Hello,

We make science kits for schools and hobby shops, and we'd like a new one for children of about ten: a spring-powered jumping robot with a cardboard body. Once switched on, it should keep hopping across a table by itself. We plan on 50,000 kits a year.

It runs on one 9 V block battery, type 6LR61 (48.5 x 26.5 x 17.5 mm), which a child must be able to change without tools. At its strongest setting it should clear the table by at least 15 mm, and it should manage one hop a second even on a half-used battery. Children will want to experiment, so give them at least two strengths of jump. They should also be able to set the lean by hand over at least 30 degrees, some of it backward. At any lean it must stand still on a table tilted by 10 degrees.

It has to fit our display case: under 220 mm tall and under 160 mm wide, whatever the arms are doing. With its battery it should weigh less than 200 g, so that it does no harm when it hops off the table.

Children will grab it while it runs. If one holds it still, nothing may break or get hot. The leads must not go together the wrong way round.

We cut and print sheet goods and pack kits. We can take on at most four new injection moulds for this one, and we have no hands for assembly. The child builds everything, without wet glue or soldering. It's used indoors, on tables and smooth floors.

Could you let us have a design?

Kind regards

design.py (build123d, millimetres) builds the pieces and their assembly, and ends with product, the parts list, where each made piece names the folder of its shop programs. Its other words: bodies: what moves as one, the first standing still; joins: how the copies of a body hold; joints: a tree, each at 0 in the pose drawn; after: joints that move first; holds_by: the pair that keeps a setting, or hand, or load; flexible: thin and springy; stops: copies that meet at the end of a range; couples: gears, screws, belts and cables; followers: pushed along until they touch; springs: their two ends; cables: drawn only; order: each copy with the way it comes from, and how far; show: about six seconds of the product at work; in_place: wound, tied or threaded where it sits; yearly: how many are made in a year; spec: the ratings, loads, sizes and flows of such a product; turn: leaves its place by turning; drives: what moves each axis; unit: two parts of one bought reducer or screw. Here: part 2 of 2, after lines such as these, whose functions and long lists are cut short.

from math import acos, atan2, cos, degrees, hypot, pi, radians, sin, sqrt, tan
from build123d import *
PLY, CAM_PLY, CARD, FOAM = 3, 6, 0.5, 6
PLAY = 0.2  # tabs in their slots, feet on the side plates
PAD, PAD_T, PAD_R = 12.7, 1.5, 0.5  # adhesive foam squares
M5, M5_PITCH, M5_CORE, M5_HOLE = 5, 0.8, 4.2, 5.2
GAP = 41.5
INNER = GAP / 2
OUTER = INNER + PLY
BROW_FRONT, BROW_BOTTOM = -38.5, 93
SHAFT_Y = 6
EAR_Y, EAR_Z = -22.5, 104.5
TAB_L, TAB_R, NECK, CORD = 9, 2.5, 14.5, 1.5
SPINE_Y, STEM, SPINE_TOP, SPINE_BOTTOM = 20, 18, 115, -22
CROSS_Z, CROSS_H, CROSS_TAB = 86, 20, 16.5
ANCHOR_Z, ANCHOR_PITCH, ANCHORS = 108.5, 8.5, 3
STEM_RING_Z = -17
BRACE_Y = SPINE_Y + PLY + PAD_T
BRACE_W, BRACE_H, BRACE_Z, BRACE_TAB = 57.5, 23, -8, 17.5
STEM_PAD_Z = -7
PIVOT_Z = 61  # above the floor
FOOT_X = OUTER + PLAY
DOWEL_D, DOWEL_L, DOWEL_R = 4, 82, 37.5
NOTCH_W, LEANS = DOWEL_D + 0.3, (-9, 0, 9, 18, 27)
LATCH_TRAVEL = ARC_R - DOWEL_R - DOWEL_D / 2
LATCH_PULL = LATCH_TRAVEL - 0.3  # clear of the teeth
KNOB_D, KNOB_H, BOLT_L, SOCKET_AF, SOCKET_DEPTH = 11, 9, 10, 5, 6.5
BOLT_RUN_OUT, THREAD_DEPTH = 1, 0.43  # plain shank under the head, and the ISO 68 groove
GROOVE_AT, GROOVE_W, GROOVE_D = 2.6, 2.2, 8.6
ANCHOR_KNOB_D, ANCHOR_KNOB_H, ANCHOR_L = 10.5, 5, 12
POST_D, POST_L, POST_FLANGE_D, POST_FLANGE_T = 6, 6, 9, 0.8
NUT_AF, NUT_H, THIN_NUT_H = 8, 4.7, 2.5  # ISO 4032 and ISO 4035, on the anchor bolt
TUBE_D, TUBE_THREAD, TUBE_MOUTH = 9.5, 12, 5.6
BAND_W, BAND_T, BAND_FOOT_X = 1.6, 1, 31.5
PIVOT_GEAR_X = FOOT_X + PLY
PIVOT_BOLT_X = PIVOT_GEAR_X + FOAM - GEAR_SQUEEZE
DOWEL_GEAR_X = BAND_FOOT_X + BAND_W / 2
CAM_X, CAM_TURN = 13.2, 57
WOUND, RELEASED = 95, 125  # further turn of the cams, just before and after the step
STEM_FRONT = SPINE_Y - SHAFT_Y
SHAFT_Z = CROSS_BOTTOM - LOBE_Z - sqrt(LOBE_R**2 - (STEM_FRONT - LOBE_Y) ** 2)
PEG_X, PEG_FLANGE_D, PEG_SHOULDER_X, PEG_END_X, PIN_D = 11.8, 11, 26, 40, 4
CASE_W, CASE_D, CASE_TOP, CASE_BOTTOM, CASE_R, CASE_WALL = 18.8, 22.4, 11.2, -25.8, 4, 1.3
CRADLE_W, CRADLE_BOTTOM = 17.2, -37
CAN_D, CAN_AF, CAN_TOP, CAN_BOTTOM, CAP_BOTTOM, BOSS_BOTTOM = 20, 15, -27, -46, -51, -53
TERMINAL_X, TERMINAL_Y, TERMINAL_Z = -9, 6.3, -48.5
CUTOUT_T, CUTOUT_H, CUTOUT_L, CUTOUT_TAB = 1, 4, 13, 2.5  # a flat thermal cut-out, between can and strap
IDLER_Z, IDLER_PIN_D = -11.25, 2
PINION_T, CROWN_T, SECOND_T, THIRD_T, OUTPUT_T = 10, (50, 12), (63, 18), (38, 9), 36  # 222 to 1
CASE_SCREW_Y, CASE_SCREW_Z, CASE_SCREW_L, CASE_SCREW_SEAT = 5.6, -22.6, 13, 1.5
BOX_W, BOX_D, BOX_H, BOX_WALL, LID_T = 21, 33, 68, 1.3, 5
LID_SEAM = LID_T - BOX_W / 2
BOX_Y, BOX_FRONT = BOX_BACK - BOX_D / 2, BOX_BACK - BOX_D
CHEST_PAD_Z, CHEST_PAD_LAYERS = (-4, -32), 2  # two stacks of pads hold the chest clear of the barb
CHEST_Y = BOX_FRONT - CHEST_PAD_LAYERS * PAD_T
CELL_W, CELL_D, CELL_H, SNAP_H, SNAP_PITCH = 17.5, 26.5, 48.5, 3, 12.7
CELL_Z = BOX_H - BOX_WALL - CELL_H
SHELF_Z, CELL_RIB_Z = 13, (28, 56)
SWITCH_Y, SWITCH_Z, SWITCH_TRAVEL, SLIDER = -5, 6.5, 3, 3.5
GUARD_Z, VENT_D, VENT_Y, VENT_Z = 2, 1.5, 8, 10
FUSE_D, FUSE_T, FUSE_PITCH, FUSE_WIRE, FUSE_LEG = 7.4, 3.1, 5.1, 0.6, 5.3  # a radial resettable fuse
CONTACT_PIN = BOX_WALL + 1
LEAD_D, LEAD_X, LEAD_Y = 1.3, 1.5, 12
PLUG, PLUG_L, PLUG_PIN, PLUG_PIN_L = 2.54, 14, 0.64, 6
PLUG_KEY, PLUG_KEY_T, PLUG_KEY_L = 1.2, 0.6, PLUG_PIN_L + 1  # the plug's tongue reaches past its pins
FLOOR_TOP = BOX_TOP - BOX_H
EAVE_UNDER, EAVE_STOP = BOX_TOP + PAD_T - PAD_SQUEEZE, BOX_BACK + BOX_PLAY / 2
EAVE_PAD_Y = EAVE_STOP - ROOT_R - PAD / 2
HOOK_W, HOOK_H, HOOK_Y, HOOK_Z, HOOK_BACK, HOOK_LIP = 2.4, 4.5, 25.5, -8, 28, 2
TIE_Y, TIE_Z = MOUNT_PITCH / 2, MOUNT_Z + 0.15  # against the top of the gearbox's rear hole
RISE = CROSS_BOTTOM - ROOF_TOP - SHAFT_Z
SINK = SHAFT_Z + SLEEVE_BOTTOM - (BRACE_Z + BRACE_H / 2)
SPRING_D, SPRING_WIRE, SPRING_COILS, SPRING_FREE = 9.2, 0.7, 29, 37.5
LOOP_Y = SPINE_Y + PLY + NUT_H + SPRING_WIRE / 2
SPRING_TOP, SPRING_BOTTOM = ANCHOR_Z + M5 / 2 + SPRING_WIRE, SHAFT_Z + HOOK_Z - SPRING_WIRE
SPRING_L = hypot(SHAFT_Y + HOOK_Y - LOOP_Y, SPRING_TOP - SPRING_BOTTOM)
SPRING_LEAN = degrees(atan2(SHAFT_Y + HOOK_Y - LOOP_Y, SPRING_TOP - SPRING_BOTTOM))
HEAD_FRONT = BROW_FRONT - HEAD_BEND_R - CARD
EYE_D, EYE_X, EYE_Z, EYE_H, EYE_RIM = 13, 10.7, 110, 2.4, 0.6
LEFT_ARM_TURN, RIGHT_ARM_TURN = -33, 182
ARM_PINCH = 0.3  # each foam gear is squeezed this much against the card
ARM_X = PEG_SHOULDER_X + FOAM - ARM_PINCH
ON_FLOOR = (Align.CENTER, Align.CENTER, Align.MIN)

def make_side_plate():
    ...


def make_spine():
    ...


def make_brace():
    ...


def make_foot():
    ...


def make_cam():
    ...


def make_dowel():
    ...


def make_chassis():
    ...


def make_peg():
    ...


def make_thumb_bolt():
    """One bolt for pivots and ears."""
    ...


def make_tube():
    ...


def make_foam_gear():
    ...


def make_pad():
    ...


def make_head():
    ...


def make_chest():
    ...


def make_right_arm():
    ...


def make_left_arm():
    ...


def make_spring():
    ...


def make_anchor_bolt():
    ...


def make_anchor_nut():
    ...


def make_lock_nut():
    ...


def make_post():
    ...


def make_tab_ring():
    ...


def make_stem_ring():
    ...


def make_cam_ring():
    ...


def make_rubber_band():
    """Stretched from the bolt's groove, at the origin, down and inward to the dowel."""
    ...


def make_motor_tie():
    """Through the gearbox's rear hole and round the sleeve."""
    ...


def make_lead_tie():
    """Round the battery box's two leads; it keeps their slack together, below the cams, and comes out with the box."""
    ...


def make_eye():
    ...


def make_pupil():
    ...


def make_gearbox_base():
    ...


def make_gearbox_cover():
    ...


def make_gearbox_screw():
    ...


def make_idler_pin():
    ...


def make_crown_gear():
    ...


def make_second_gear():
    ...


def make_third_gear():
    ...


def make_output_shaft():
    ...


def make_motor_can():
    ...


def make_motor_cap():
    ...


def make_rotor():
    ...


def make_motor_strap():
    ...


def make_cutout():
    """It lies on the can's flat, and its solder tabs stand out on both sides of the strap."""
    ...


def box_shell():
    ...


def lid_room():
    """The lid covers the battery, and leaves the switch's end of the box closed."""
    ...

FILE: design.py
def make_battery_box():
    with BuildPart() as box:
        add(box_shell())
        add(lid_room(), mode=Mode.SUBTRACT)
        with Locations((0, 0, SHELF_Z)):  # the shelf that carries the contacts
            Box(BOX_W - BOX_WALL, BOX_D - BOX_WALL, BOX_WALL, align=(Align.CENTER, Align.CENTER, Align.MAX))
        with Locations([(LID_SEAM, side * (CELL_D + BOX_D - 2 * BOX_WALL + 1) / 4, z) for side in (1, -1) for z in CELL_RIB_Z]):
            Box(BOX_W - LID_T - 1, (BOX_D - CELL_D) / 2 - BOX_WALL, 1, align=(Align.MIN, Align.CENTER, Align.CENTER))
        with Locations((BOX_W / 2, SWITCH_Y, SWITCH_Z)):
            Box(7, 12, 6, align=(Align.MAX, Align.CENTER, Align.CENTER))  # slide switch
            Box(5, SLIDER + SWITCH_TRAVEL, SLIDER + PLAY, mode=Mode.SUBTRACT)
            with Locations((-2, 0, 0)):
                Box(1.4, SLIDER + SWITCH_TRAVEL + 3, SLIDER + 1.2, mode=Mode.SUBTRACT)
            with Locations((0, -2, GUARD_Z - SWITCH_Z)):  # guard
                Box(2, 17, 1.5, align=(Align.MIN, Align.CENTER, Align.MIN))
        with Locations((BOX_W / 2, VENT_Y, VENT_Z)):
            Cylinder(VENT_D / 2, 3 * BOX_WALL, rotation=(0, 90, 0), mode=Mode.SUBTRACT)
        with Locations([(side * LEAD_X, LEAD_Y, 0) for side in (1, -1)]):
            Cylinder(LEAD_D / 2 + 0.1, 2 * BOX_WALL + 1, mode=Mode.SUBTRACT)
        with Locations([(0, side * SNAP_PITCH / 2, SHELF_Z) for side in (1, -1)]):
            Cylinder(1, 3 * BOX_WALL, mode=Mode.SUBTRACT)
        with Locations((LID_SEAM + 2, 0, BOX_H)):  # window for the lid's latch
            Box(2, 10, 3 * BOX_WALL, mode=Mode.SUBTRACT)
    return box.part


def make_battery_lid():
    with BuildPart() as lid:
        add(box_shell())
        add(lid_room(), mode=Mode.INTERSECT)
    return lid.part


def make_contact():
    with BuildPart() as contact:
        Cylinder(3.5, CELL_Z - SHELF_Z, align=ON_FLOOR)
        Cylinder(1, 2 * CONTACT_PIN)
    return contact.part


def make_fuse():
    """Its upper leg ends at the origin, under the plus contact's pin; its lower leg takes the wire to the switch."""
    with BuildPart() as fuse:
        with BuildSketch(Plane.XZ):
            with Locations((-FUSE_LEG, -FUSE_PITCH / 2)):
                Circle(FUSE_D / 2)
        extrude(amount=FUSE_T / 2, both=True)
        fillet(fuse.edges().filter_by(GeomType.CIRCLE), 1)
        with BuildSketch(Plane.YZ):
            with Locations((0, 0), (0, -FUSE_PITCH)):
                Circle(FUSE_WIRE / 2)
        extrude(amount=-FUSE_LEG)
    return fuse.part


def make_switch_slider():
    with BuildPart() as slider:
        Box(4.4, SLIDER, SLIDER)
        with Locations((-2, 0, 0)):
            Box(1.2, SLIDER + 2, SLIDER + 1)
    return slider.part


def make_battery():
    with BuildPart() as battery:
        with BuildSketch(Plane.XY.offset(SNAP_H)):
            RectangleRounded(CELL_W, CELL_D, 2)
        extrude(amount=CELL_H - SNAP_H)
        with Locations((0, -SNAP_PITCH / 2)):
            Cylinder(2.9, SNAP_H, align=ON_FLOOR)
        with BuildSketch():
            with Locations((0, SNAP_PITCH / 2)):
                RegularPolygon(4.3, 6)
        extrude(amount=SNAP_H)
    return battery.part


def make_plug():
    """Two pins, and a tongue that enters the socket one way round only."""
    with BuildPart() as plug:
        Box(2 * PLUG, PLUG, PLUG_L, align=ON_FLOOR)
        with Locations([(side * PLUG / 2, 0, 0) for side in (1, -1)]):
            Box(PLUG_PIN, PLUG_PIN, 2 * PLUG_PIN_L)
        with Locations((0, PLUG / 2, 0)):
            Box(PLUG_KEY, PLUG_KEY_T, 2 * PLUG_KEY_L, align=(Align.CENTER, Align.MAX, Align.CENTER))
        with Locations([(side * PLUG / 2, -PLUG / 2, PLUG_L / 2) for side in (1, -1)]):
            Box(1.4, 0.6, 3, mode=Mode.SUBTRACT)
    return plug.part


def make_socket():
    with BuildPart() as socket:
        with Locations((0, 0, -PLUG_L)):
            Box(2 * PLUG, PLUG, PLUG_L, align=ON_FLOOR)
        with Locations([(side * PLUG / 2, 0, 0) for side in (1, -1)]):
            Box(PLUG_PIN, PLUG_PIN, 2 * PLUG_PIN_L, mode=Mode.SUBTRACT)
        with Locations((0, PLUG / 2, 0)):
            Box(PLUG_KEY + 0.1, PLUG_KEY_T + 0.1, 2 * PLUG_KEY_L, align=(Align.CENTER, Align.MAX, Align.CENTER), mode=Mode.SUBTRACT)
        with Locations([(side * PLUG / 2, -PLUG / 2, -PLUG_L / 2) for side in (1, -1)]):
            Box(1.4, 0.6, 3, mode=Mode.SUBTRACT)
    return socket.part


# ---- Places ----

FRAME = Pos(0, 0, PIVOT_Z)
BODY = FRAME * Pos(0, SHAFT_Y, SHAFT_Z)
SHAFT = BODY * Rot(CAM_TURN, 0, 0)
SPRING = FRAME * Pos(0, SHAFT_Y + HOOK_Y, SPRING_BOTTOM) * Rot(SPRING_LEAN, 0, 0)
IDLER = BODY * Pos(0, 0, IDLER_Z)
BOX = BODY * Pos(0, BOX_Y, FLOOR_TOP)
SLIDER_AT = BOX * Pos(BOX_W / 2, SWITCH_Y - SWITCH_TRAVEL / 2, SWITCH_Z)
FUSE_AT = BOX * Pos(0, -SNAP_PITCH / 2, SHELF_Z - CONTACT_PIN - FUSE_WIRE / 2)
CUTOUT_AT = BODY * Pos(-(CAN_AF + CUTOUT_T) / 2, 0, (CRADLE_BOTTOM + CAN_BOTTOM) / 2)
# The box's two leads share the socket, where they cannot meet, and the motor's two share the keyed plug
PLUG_AT = BODY * Pos(-19.5, -44, -55) * Rot(4, 2, 0)
LEAD_TIE = BODY * Pos(-2, -26, -70) * Rot(125, 0, 0)
SIDEWAYS, FORWARD = Plane.YZ.location, Plane.XZ.location
SIDES = (1, -1)  # the robot's left, then its right


def outward(side, x, y=0, z=0):
    """A place on one side of the robot, with the piece's z pointing away from the middle."""
    return Pos(side * x, y, z) * SIDEWAYS * Rot(0, 90 - 90 * side, 0)


def upright(side, x, thickness):
    """A place for a flat piece that lies the same way round on both sides: x is that of its inner face."""
    return Pos(side * (x + thickness / 2) - thickness / 2, 0, 0) * SIDEWAYS


def point(place, x=0, y=0, z=0):
    return list((place * Pos(x, y, z)).position)


def way(place, z):
    return list(Plane(place).z_dir * z)


if __name__ == "__main__":
    side_plate, foot, cam, peg = make_side_plate(), make_foot(), make_cam(), make_peg()
    thumb_bolt, post, foam_gear, pad = make_thumb_bolt(), make_post(), make_foam_gear(), make_pad()
    tab_ring, cam_ring, rubber_band = make_tab_ring(), make_cam_ring(), make_rubber_band()
    eyes = [FRAME * Pos(s * EYE_X, HEAD_FRONT, EYE_Z) * FORWARD for s in SIDES]
    assembly = Compound(children=[
        *[FRAME * upright(s, FOOT_X, PLY) * foot for s in SIDES],  # Foot
        *[FRAME * upright(s, INNER, PLY) * side_plate for s in SIDES],  # Side plate
        FRAME * Pos(0, SPINE_Y + PLY, 0) * FORWARD * make_spine(),  # Spine-1
        FRAME * Pos(0, BRACE_Y + PLY, 0) * FORWARD * make_brace(),  # Brace-1
        FRAME * Pos(0, BRACE_Y, STEM_PAD_Z) * FORWARD * pad,  # Pad-1
        *[FRAME * outward(s, OUTER + CORD / 2, SPINE_Y + PLY / 2, CROSS_Z) * Rot(0, 0, 90) * tab_ring for s in SIDES],  # Tab ring
        *[FRAME * Pos(s * (INNER + PLY / 2), BRACE_Y + PLY + CORD / 2, BRACE_Z) * FORWARD * Rot(0, 0, 90) * tab_ring for s in SIDES],  # Tab ring
        FRAME * Pos(0, SPINE_Y + PLY + PAD_T / 2, STEM_RING_Z) * make_stem_ring(),  # Stem ring-1
        FRAME * Pos(0, EAR_Y, EAR_Z) * SIDEWAYS * make_tube(),  # Tube-1
        FRAME * Pos(0, 0, BROW_BOTTOM) * make_head(),  # Head-1
        *[FRAME * outward(s, OUTER + CARD, EAR_Y, EAR_Z) * Rot(0, 0, 30) * thumb_bolt for s in SIDES],  # Ear bolt
        *[eye * make_eye() for eye in eyes],  # Eye
        *[eye * make_pupil() for eye in eyes],  # Pupil
        FRAME * Pos(0, SPINE_Y, ANCHOR_Z) * FORWARD * make_anchor_bolt(),  # Anchor bolt-1
        FRAME * Pos(0, SPINE_Y + PLY + NUT_H, ANCHOR_Z) * FORWARD * make_anchor_nut(),  # Anchor nut-1
        SPRING * make_spring(),  # Spring-1
        FRAME * Pos(0, LOOP_Y + SPRING_WIRE / 2 + THIN_NUT_H, ANCHOR_Z) * FORWARD * make_lock_nut(),  # Lock nut-1
        *[FRAME * outward(s, INNER) * post for s in SIDES],  # Post
        *[FRAME * outward(s, PIVOT_GEAR_X) * foam_gear for s in SIDES],  # Foam gear
        *[FRAME * outward(s, PIVOT_BOLT_X) * Rot(0, 0, 30) * thumb_bolt for s in SIDES],  # Pivot bolt
        FRAME * Pos(0, 0, -DOWEL_R) * SIDEWAYS * make_dowel(),  # Dowel-1
        *[FRAME * outward(s, DOWEL_GEAR_X, 0, -DOWEL_R) * foam_gear for s in SIDES],  # Foam gear
        *[FRAME * outward(s, PIVOT_BOLT_X + GROOVE_AT) * rubber_band for s in SIDES],  # Rubber band
        BODY * make_chassis(),  # Chassis-1
        BODY * make_gearbox_base(),  # Gearbox base-1
        BODY * make_gearbox_cover(),  # Gearbox cover-1
        *[BODY * outward(-1, CASE_W / 2 - CASE_SCREW_SEAT, s * CASE_SCREW_Y, CASE_SCREW_Z) * make_gearbox_screw() for s in SIDES],  # Gearbox screw
        IDLER * SIDEWAYS * make_idler_pin(),  # Idler pin-1
        BODY * make_motor_can(),  # Motor can-1
        BODY * make_motor_cap(),  # Motor cap-1
        BODY * make_motor_strap(),  # Motor strap-1
        CUTOUT_AT * make_cutout(),  # Cutout-1
        BODY * make_rotor(),  # Rotor-1
        IDLER * SIDEWAYS * make_crown_gear(),  # Crown gear-1
        BODY * SIDEWAYS * make_second_gear(),  # Second gear-1
        IDLER * SIDEWAYS * make_third_gear(),  # Third gear-1
        SHAFT * SIDEWAYS * make_output_shaft(),  # Output shaft-1
        BODY * Pos(0, 0, TIE_Z) * make_motor_tie(),  # Motor tie-1
        LEAD_TIE * make_lead_tie(),  # Lead tie-1
        *[SHAFT * outward(s, PEG_X) * peg for s in SIDES],  # Peg
        *[SHAFT * upright(s, CAM_X, CAM_PLY) * cam for s in SIDES],  # Cam
        *[SHAFT * outward(s, CAM_X + CAM_PLY + CORD / 2) * cam_ring for s in SIDES],  # Cam ring
        *[BODY * outward(s, x) * foam_gear for x in (PEG_SHOULDER_X, ARM_X + CARD - ARM_PINCH) for s in SIDES],  # Foam gear
        BODY * Rot(LEFT_ARM_TURN, 0, 0) * outward(1, ARM_X) * make_left_arm(),  # Left arm-1
        BODY * Rot(RIGHT_ARM_TURN - 180, 0, 0) * outward(-1, ARM_X) * make_right_arm(),  # Right arm-1
        BOX * make_battery_box(),  # Battery box-1
        BOX * make_battery_lid(),  # Battery lid-1
        *[BOX * Pos(0, s * SNAP_PITCH / 2, SHELF_Z) * make_contact() for s in SIDES],  # Contact
        FUSE_AT * make_fuse(),  # Fuse-1
        SLIDER_AT * make_switch_slider(),  # Switch slider-1
        BOX * Pos(0, 0, CELL_Z) * make_battery(),  # Battery-1
        PLUG_AT * make_plug(),  # Plug-1
        PLUG_AT * make_socket(),  # Socket-1
        *[BODY * Pos(0, BOX_FRONT - k * PAD_T, z) * FORWARD * pad for k in range(CHEST_PAD_LAYERS) for z in CHEST_PAD_Z],  # Pad
        BODY * Pos(0, EAVE_PAD_Y, EAVE_UNDER - PAD_T) * pad,  # Pad-6
        BODY * Pos(0, CHEST_Y, 0) * FORWARD * make_chest(),  # Chest-1
    ])


def copies(name, *numbers):
    return [f"{name}-{n}" for n in numbers or (1,)]


def thread(male, start, end):
    return {"male": male, "d": M5, "pitch": M5_PITCH, "from": [0, 0, start], "to": [0, 0, end]}


def put(names, origin, travel):
    return {"put": names, "from": origin, "travel": travel}


def each_side(name, numbers, travel):
    """Two steps: the left copy comes from the left, the right one from the right."""
    return [put([f"{name}-{n}"], [s, 0, 0], travel) for n, s in zip(numbers, SIDES)]


def hop(k, seconds):
    """The motor labours up a lobe, and runs free past its step."""
    return [{"move": {"cams": 180 * k + WOUND}, "seconds": seconds, "steady": True},
            {"move": {"cams": 180 * k + RELEASED}, "seconds": 0.1, "steady": True}]


def lead(colour, *through):
    return {"d": LEAD_D, "finish": f"{colour} plastic", "through": [["body", *stop] for stop in through]}


GEARMOTOR = "TT geared DC motor 9 V 2 W with 1:220 gearbox, double shaft, thermal cut-out and leads"
BATTERY_BOX = "covered 9 V battery box with slide switch, 0.25 A resettable fuse and leads"
RATED_TORQUE = 0.12  # N m
EYE = "self-adhesive moving eye 13 mm"
CONNECTOR = "keyed two-pole 2.54 mm lead connector, 3 A"
MOTOR_FIXED = ["Gearbox base-1", "Gearbox cover-1", *copies("Gearbox screw", 1, 2), "Idler pin-1", "Motor can-1", "Motor cap-1", "Motor strap-1", "Cutout-1"]
MOTOR_MOVING = ["Rotor-1", "Crown gear-1", "Second gear-1", "Third gear-1", "Output shaft-1"]
X, Y, Z = [1, 0, 0], [0, 1, 0], [0, 0, 1]
DOWN, FRONT = [0, 0, -1], [0, -1, 0]

product = {
    "name": "Spring-powered jumping cardboard robot",
    "yearly": 50000,
    "pieces": {
        "Foot": {"folder": "foot", "material": "plywood", "finish": "plywood"},
        "Side plate": {"folder": "side_plate", "material": "plywood", "finish": "plywood"},
        "Spine": {"folder": "spine", "material": "plywood", "finish": "plywood"},
        "Brace": {"folder": "brace", "material": "plywood", "finish": "plywood"},
        "Cam": {"folder": "cam", "material": "plywood", "finish": "plywood"},
        "Dowel": {"folder": "dowel", "material": "beech", "finish": "beech"},
        "Chassis": {"folder": "chassis", "material": "ABS", "finish": "#9a9c9f plastic"},
        "Peg": {"folder": "peg", "material": "PA6", "finish": "#55575a plastic"},
        "Pivot bolt": {"folder": "thumb_bolt", "material": "PA6", "finish": "#9cf0de plastic", "threads": [thread(True, -BOLT_RUN_OUT, -BOLT_L)]},
        "Ear bolt": {"folder": "thumb_bolt", "material": "PA6", "finish": "#9cf0de plastic", "threads": [thread(True, -BOLT_RUN_OUT, -BOLT_L)]},
        "Tube": {"folder": "tube", "material": "PVC", "finish": "#dcdcdc plastic",
                 "threads": [thread(False, s * GAP / 2, s * (GAP / 2 - TUBE_THREAD)) for s in SIDES]},
        "Foam gear": {"folder": "foam_gear", "material": "foam", "finish": "#b0b1b3 plastic"},
        "Pad": {"folder": "pad", "material": "foam", "finish": "white plastic"},
        "Head": {"folder": "head", "material": "card", "finish": "#9ccbdb paint"},
        "Chest": {"folder": "chest", "material": "card", "finish": "#d2d3d7 paint"},
        "Left arm": {"folder": "left_arm", "material": "card", "finish": "#c6c8d2 paint"},
        "Right arm": {"folder": "right_arm", "material": "card", "finish": "#c6c8d2 paint"},
        "Spring": {"folder": "spring", "material": "spring steel", "finish": "steel"},
        "Anchor bolt": {"bought": "nylon thumb screw M5 x 12", "material": "PA6", "finish": "#f2efe4 plastic", "grams": 0.7,
                        "threads": [thread(True, 0, -ANCHOR_L)]},
        "Anchor nut": {"bought": "ISO4032 M5"},
        "Lock nut": {"bought": "ISO4035 M5"},
        "Post": {"bought": "binding post M5, barrel 6 x 6", "material": "aluminium 6061-T6", "finish": "aluminium", "grams": 0.3,
                 "threads": [thread(False, POST_L, 0)]},
        "Tab ring": {"bought": "rubber ring 8 x 1.5, stretched round a tab", "material": "rubber NBR", "finish": "black rubber", "grams": 0.1},
        "Stem ring": {"bought": "rubber ring 8 x 1.5, stretched round stem and brace", "material": "rubber NBR", "finish": "black rubber", "grams": 0.1},
        "Cam ring": {"bought": "rubber ring 4 x 1.5, stretched into the peg's groove", "material": "rubber NBR", "finish": "black rubber", "grams": 0.05},
        "Rubber band": {"bought": "rubber band, 18 mm ring, 1.6 x 1", "material": "rubber NR", "finish": "#e2b21c plastic", "grams": 0.1},
        "Lead tie": {"bought": "cable tie 100 x 2.5, short loop", "material": "PA6", "finish": "black plastic", "grams": 0.1},
        "Motor tie": {"bought": "cable tie 100 x 2.5, long loop", "material": "PA6", "finish": "black plastic", "grams": 0.2, "flexible": True},
        "Eye": {"bought": EYE, "material": "PS", "finish": "white plastic", "grams": 0.13},
        "Pupil": {"bought": EYE, "material": "PS", "finish": "black plastic", "grams": 0.02},
        "Gearbox base": {"bought": GEARMOTOR, "material": "ABS", "finish": "#f0cc1e plastic", "grams": 4.5},
        "Gearbox cover": {"bought": GEARMOTOR, "material": "ABS", "finish": "#f0cc1e plastic", "grams": 3.5},
        "Gearbox screw": {"bought": GEARMOTOR, "material": "cold-heading steel C10C", "finish": "zinc steel", "grams": 0.4},
        "Idler pin": {"bought": GEARMOTOR, "material": "steel C45", "finish": "steel", "grams": 0.4},
        "Motor can": {"bought": GEARMOTOR, "material": "steel DC01", "finish": "black plastic", "grams": 10},
        "Motor cap": {"bought": GEARMOTOR, "material": "PA6", "finish": "black plastic", "grams": 1.5},
        "Motor strap": {"bought": GEARMOTOR, "material": "PVC", "finish": "#e4e0d2 plastic", "grams": 0.6},
        "Cutout": {"bought": GEARMOTOR, "material": "PA6", "finish": "black plastic", "grams": 0.1},
        "Rotor": {"bought": GEARMOTOR, "material": "electrical steel M400-50A", "finish": "copper", "grams": 5.5},
        "Crown gear": {"bought": GEARMOTOR, "material": "acetal (POM)", "finish": "white plastic", "grams": 0.4},
        "Second gear": {"bought": GEARMOTOR, "material": "acetal (POM)", "finish": "white plastic", "grams": 0.9},
        "Third gear": {"bought": GEARMOTOR, "material": "acetal (POM)", "finish": "white plastic", "grams": 0.6},
        "Output shaft": {"bought": GEARMOTOR, "material": "acetal (POM)", "finish": "white plastic", "grams": 1.7},
        "Battery box": {"bought": BATTERY_BOX, "material": "ABS", "finish": "black plastic", "grams": 11},
        "Battery lid": {"bought": BATTERY_BOX, "material": "ABS", "finish": "black plastic", "grams": 4},
        "Contact": {"bought": BATTERY_BOX, "material": "brass C260", "finish": "nickel", "grams": 0.5},
        "Fuse": {"bought": BATTERY_BOX, "material": "HDPE", "finish": "#d9a521 plastic", "grams": 0.2},
        "Switch slider": {"bought": BATTERY_BOX, "material": "ABS", "finish": "black plastic", "grams": 0.1},
        "Battery": {"bought": "9 V alkaline battery 6LR61", "material": "steel DC01", "finish": "dark grey paint", "grams": 45},
        "Plug": {"bought": CONNECTOR, "material": "PA6", "finish": "black plastic", "grams": 0.4},
        "Socket": {"bought": CONNECTOR, "material": "PA6", "finish": "black plastic", "grams": 0.4},
    },
    "bodies": {
        "feet": copies("Foot", 1, 2),
        "frame": [*copies("Side plate", 1, 2), "Spine-1", "Brace-1", "Pad-1", *copies("Tab ring", 1, 2, 3, 4), "Stem ring-1",
                  "Tube-1", "Head-1", *copies("Ear bolt", 1, 2), *copies("Pivot bolt", 1, 2), *copies("Eye", 1, 2),
                  *copies("Pupil", 1, 2), "Anchor bolt-1", "Anchor nut-1", "Lock nut-1", "Spring-1", *copies("Post", 1, 2), *copies("Foam gear", 1, 2),
                  *copies("Rubber band", 1, 2)],
        "dowel": ["Dowel-1", *copies("Foam gear", 3, 4)],
        "body": ["Chassis-1", *MOTOR_FIXED, "Motor tie-1", "Lead tie-1", "Battery box-1", "Battery lid-1", *copies("Contact", 1, 2),
                 "Fuse-1", "Battery-1", "Plug-1", "Socket-1", *copies("Pad", 2, 3, 4, 5, 6), "Chest-1"],
        "cam shaft": ["Output shaft-1", *copies("Peg", 1, 2), *copies("Cam", 1, 2), *copies("Cam ring", 1, 2),
                      *copies("Foam gear", 5, 6, 7, 8), "Left arm-1", "Right arm-1"],
        "third gear": ["Third gear-1"],
        "second gear": ["Second gear-1"],
        "crown gear": ["Crown gear-1"],
        "rotor": ["Rotor-1"],
        "slider": ["Switch slider-1"],
    },
    "joins": [
        # Flats carry the torque from shaft to peg to cam; the light presses only take out the play
        *[[f"Peg-{n}", "Output shaft-1", "press"] for n in (1, 2)],
        *[[f"Cam-{n}", f"Peg-{n}", "press"] for n in (1, 2)],
        # The pin only centres each arm: two foam gears pinch it and turn it, and it slips if it is caught
        ["Left arm-1", "Peg-1", "press"], ["Right arm-1", "Peg-2", "press"],
        ["Plug-1", "Socket-1", "press"],  # sprung contacts that pull apart by hand
        *[[f"Foam gear-{n}", "Dowel-1", "press"] for n in (3, 4)],
        *[[f"Foam gear-{n}", f"Peg-{2 - n % 2}", "press"] for n in (5, 6, 7, 8)],
        # The glue is the adhesive that eyes and pads come with
        *[[f"Eye-{n}", "Head-1", "glue"] for n in (1, 2)],
        ["Pad-1", "Spine-1", "glue"], ["Pad-1", "Brace-1", "glue"],
        ["Battery box-1", "Chassis-1", "snap"],
        *[[f"Pad-{n}", other, "glue"] for n in (2, 3) for other in ("Battery box-1", f"Pad-{n + 2}")],
        *[[f"Pad-{n}", "Chest-1", "glue"] for n in (4, 5)],
        ["Pad-6", "Chassis-1", "glue"],  # its lower face keeps its liner, on which the box slides
        *[["Motor tie-1", other, "tie"] for other in ("Chassis-1", "Gearbox base-1")],
    ],
    "joints": [
        {"name": "latch", "type": "turn-slide", "about": X, "on": "frame", "moves": "dowel", "at": point(FRAME, z=-DOWEL_R), "axis": DOWN, "range": {"slide": [0, LATCH_TRAVEL], "turn": [-180, 180]}},
        {"name": "lean", "type": "hinge", "on": "feet", "moves": "frame", "at": point(FRAME), "axis": X, "range": [LEANS[0], LEANS[-1]],
         "after": {"latch.slide": LATCH_PULL}, "holds_by": ["Dowel-1", "Foot-1"]},  # it holds at the five notches only
        {"name": "hop", "type": "slide", "on": "frame", "moves": "body", "at": point(BODY, y=STEM_FRONT + PLY / 2), "axis": Z, "range": [-SINK, RISE]},
        {"name": "cams", "type": "hinge", "on": "body", "moves": "cam shaft", "at": point(BODY), "axis": X},
        {"name": "third gear", "type": "hinge", "on": "body", "moves": "third gear", "at": point(IDLER), "axis": X},
        {"name": "second gear", "type": "hinge", "on": "body", "moves": "second gear", "at": point(BODY), "axis": X},
        {"name": "crown gear", "type": "hinge", "on": "body", "moves": "crown gear", "at": point(IDLER), "axis": X},
        {"name": "rotor", "type": "hinge", "on": "body", "moves": "rotor", "at": point(BODY, z=CAN_TOP), "axis": Z},
        {"name": "switch", "type": "slide", "on": "body", "moves": "slider", "at": point(SLIDER_AT), "axis": Y, "range": [0, SWITCH_TRAVEL],
         "holds_by": ["Switch slider-1", "Battery box-1"]},
    ],
    "stops": [
        {"joint": "hop", "at": RISE, "between": ["Chassis-1", "Spine-1"]},
        {"joint": "hop", "at": -SINK, "between": ["Chassis-1", "Brace-1"]},
        {"joint": "latch.slide", "at": 0, "between": ["Dowel-1", "Foot-1"]},
        {"joint": "latch.slide", "at": LATCH_TRAVEL, "between": ["Dowel-1", "Foot-1"]},
    ],
    "couples": [
        {"follows": "third gear", "drive": "cams", "ratio": -OUTPUT_T / THIRD_T[1], "between": ["Third gear-1", "Output shaft-1"], "unit": True},
        {"follows": "second gear", "drive": "third gear", "ratio": -THIRD_T[0] / SECOND_T[1], "between": ["Second gear-1", "Third gear-1"], "unit": True},
        {"follows": "crown gear", "drive": "second gear", "ratio": -SECOND_T[0] / CROWN_T[1], "between": ["Crown gear-1", "Second gear-1"], "unit": True},
        {"follows": "rotor", "drive": "crown gear", "ratio": -CROWN_T[0] / PINION_T, "between": ["Rotor-1", "Crown gear-1"], "unit": True},
    ],
    "followers": [{"joint": "hop", "between": ["Cam-1", "Spine-1"], "toward": 1}],
    "springs": [
        {"copy": "Spring-1", "from": ["frame", point(SPRING, z=SPRING_L)], "to": ["body", point(SPRING)]},
        *[{"copy": f"Rubber band-{n}", "from": ["frame", point(FRAME, s * (PIVOT_BOLT_X + GROOVE_AT), 0, GROOVE_D / 2)],
           "to": ["dowel", point(FRAME, s * BAND_FOOT_X, 0, -DOWEL_R - DOWEL_D / 2)]} for n, s in zip((1, 2), SIDES)],
    ],
    # The motor has 9 ohm and 6 mN m/A, and takes 0.07 A free; through 222 to 1 at 50% it gives 0.67 N m/A, and runs free at 58 rpm.
    # With dry cams (friction 0.4) and the top anchor hole, winding asks 0.07 N m on average, 0.10 RMS and 0.14 at most: 1.6 hops a second.
    # Rated is the torque at 0.25 A. Peak is the stall torque on a half-used battery (7.5 V behind 3 ohm, and 1.5 ohm of fuse).
    "drives": [{"joint": "cams", "by": ["Gearbox base-1", "Output shaft-1"], "rated": RATED_TORQUE, "peak": 0.32, "speed": 345}],
    # One rail: 9 V from the battery, 0.21 A RMS running; stalled, 0.72 A from a fresh battery and 0.56 A from a half-used one.
    # The fuse holds 0.25 A and trips by 0.5 A, so a stall that it lets pass heats the motor with 2.3 W at most, until the thermal cut-out opens.
    # Plus goes through the fuse, the slide switch, the red leads, the connector and the cut-out to the motor, and the black ones lead back.
    # The switch is the stop.
    "cables": [
        lead("red", [point(FUSE_AT, z=-FUSE_PITCH), X], [point(BOX, BOX_W / 2 - 7, SWITCH_Y, SWITCH_Z), X]),
        lead("red", [point(BOX, BOX_W / 2 - 5, SWITCH_Y + 6, SWITCH_Z), Y], [point(BOX, LEAD_X, LEAD_Y, 1.5), DOWN], [point(BOX, LEAD_X, LEAD_Y, -4), DOWN],
             [point(LEAD_TIE, LEAD_D / 2), way(LEAD_TIE, 1)], [point(BODY, -11, -39, -79), [-0.9, -0.4, 0]], [point(PLUG_AT, -PLUG / 2, z=-PLUG_L), way(PLUG_AT, 1)]),
        lead("red", [point(PLUG_AT, -PLUG / 2, z=PLUG_L), way(PLUG_AT, 1)], [point(BODY, -18, -37, -34), Y], [point(BODY, -16, -13, -43), Y],
             [point(CUTOUT_AT, -0.1, TERMINAL_Y), X]),
        lead("red", [point(CUTOUT_AT, -0.3, -TERMINAL_Y, -CUTOUT_TAB / 2), DOWN], [point(BODY, TERMINAL_X + 0.7, -TERMINAL_Y, TERMINAL_Z + 1), DOWN]),
        lead("black", [point(BOX, 0, SNAP_PITCH / 2, SHELF_Z - CONTACT_PIN), DOWN], [point(BOX, -LEAD_X, LEAD_Y, 1.5), DOWN], [point(BOX, -LEAD_X, LEAD_Y, -4), DOWN],
             [point(LEAD_TIE, -LEAD_D / 2), way(LEAD_TIE, 1)], [point(BODY, -5, -36, -73), FRONT], [point(BODY, -11, -43, -73), [-1, 0, 0]], [point(PLUG_AT, PLUG / 2, z=-PLUG_L), way(PLUG_AT, 1)]),
        lead("black", [point(PLUG_AT, PLUG / 2, z=PLUG_L), way(PLUG_AT, 1)], [point(BODY, -15, -37, -37), Y], [point(BODY, -16, -6, -50), Y],
             [point(BODY, TERMINAL_X, TERMINAL_Y, TERMINAL_Z), X]),
    ],

    "order": [
        {"put": ["Chassis-1"]},
        {"put": ["Pad-6"], "path": [[0, 0, -2 * PAD_T], [0, -30, 0]]},
        put(MOTOR_FIXED + MOTOR_MOVING, DOWN, 80),
        {"put": ["Motor tie-1"], "in_place": "tied"},
        *each_side("Peg", (1, 2), 15),
        *each_side("Cam", (1, 2), 35),
        *[{"put": [ring], "in_place": "opened"} for ring in copies("Cam ring", 1, 2)],
        put(["Spine-1"], Z, 130),
        put(["Pad-1"], Y, 20),
        *[{"group": f"leg {n}", "steps": [{"put": [f"Side plate-{n}"]}, put([f"Post-{n}"], [-s, 0, 0], 12)]} for n, s in zip((1, 2), SIDES)],
        put(["@leg 1"], X, 30),
        put(["Tube-1"], [-1, 0, 0], 50),
        put(["@leg 2"], [-1, 0, 0], 30),
        put(["Brace-1"], Y, 20),
        *[{"put": [ring], "in_place": "opened"} for ring in (*copies("Tab ring", 1, 2, 3, 4), "Stem ring-1")],
        put(["Anchor bolt-1"], FRONT, 20),
        put(["Anchor nut-1"], Y, 15),
        put(["Spring-1"], Y, 20),  # it is hooked on the chassis, then stretched up over the bolt
        put(["Lock nut-1"], Y, 10),
        *each_side("Foot", (1, 2), 20),
        *each_side("Foam gear", (1, 2), 20),
        *each_side("Pivot bolt", (1, 2), 20),
        put(["Dowel-1"], X, 90),
        *[{"put": [band], "in_place": "opened"} for band in copies("Rubber band", 1, 2)],
        *each_side("Foam gear", (3, 4), 15),
        put(["Head-1"], FRONT, 55),
        *each_side("Ear bolt", (1, 2), 20),
        *[put([f"Eye-{n}", f"Pupil-{n}"], FRONT, 15) for n in (1, 2)],
        {"group": "battery pack", "steps": [
            {"put": ["Battery box-1", *copies("Contact", 1, 2), "Fuse-1", "Switch slider-1"]},
            put(["Battery-1"], [-1, 0, 0], 25),
            put(["Battery lid-1"], [-1, 0, 0], 15)]},
        put(["@battery pack"], FRONT, 60),
        put(["Plug-1", "Socket-1"], FRONT, 20),
        {"put": ["Lead tie-1"], "in_place": "tied"},
        put(copies("Pad", 2, 3), FRONT, 15),
        put(copies("Pad", 4, 5), FRONT, 15),
        put(["Chest-1"], FRONT, 15),
        *each_side("Foam gear", (5, 6), 20),
        put(["Left arm-1"], X, 20),
        put(["Right arm-1"], [-1, 0, 0], 20),
        *each_side("Foam gear", (7, 8), 15),
    ],
    "show": [
        {"move": {"switch": SWITCH_TRAVEL}, "seconds": 0.2},
        *hop(0, 1.2),
        *hop(1, 0.9),
        {"move": {"switch": 0}, "seconds": 0.2},
        {"move": {"latch.slide": LATCH_PULL}, "seconds": 0.3},
        {"move": {"lean": LEANS[3]}, "seconds": 0.6},
        {"move": {"latch.slide": 0}, "seconds": 0.2},
        {"move": {"switch": SWITCH_TRAVEL}, "seconds": 0.2},
        *hop(2, 0.9),
        *hop(3, 0.9),
    ],
    "spec": {
        "grams": 170,
        "size": [None, None, 185],
        "volts": 9,
        "work": [{"drive": "cams", "by": "motor", "out": "hop", "travel": 23, "newtons": 5, "rated": 1000 * RATED_TORQUE}],
    },
}
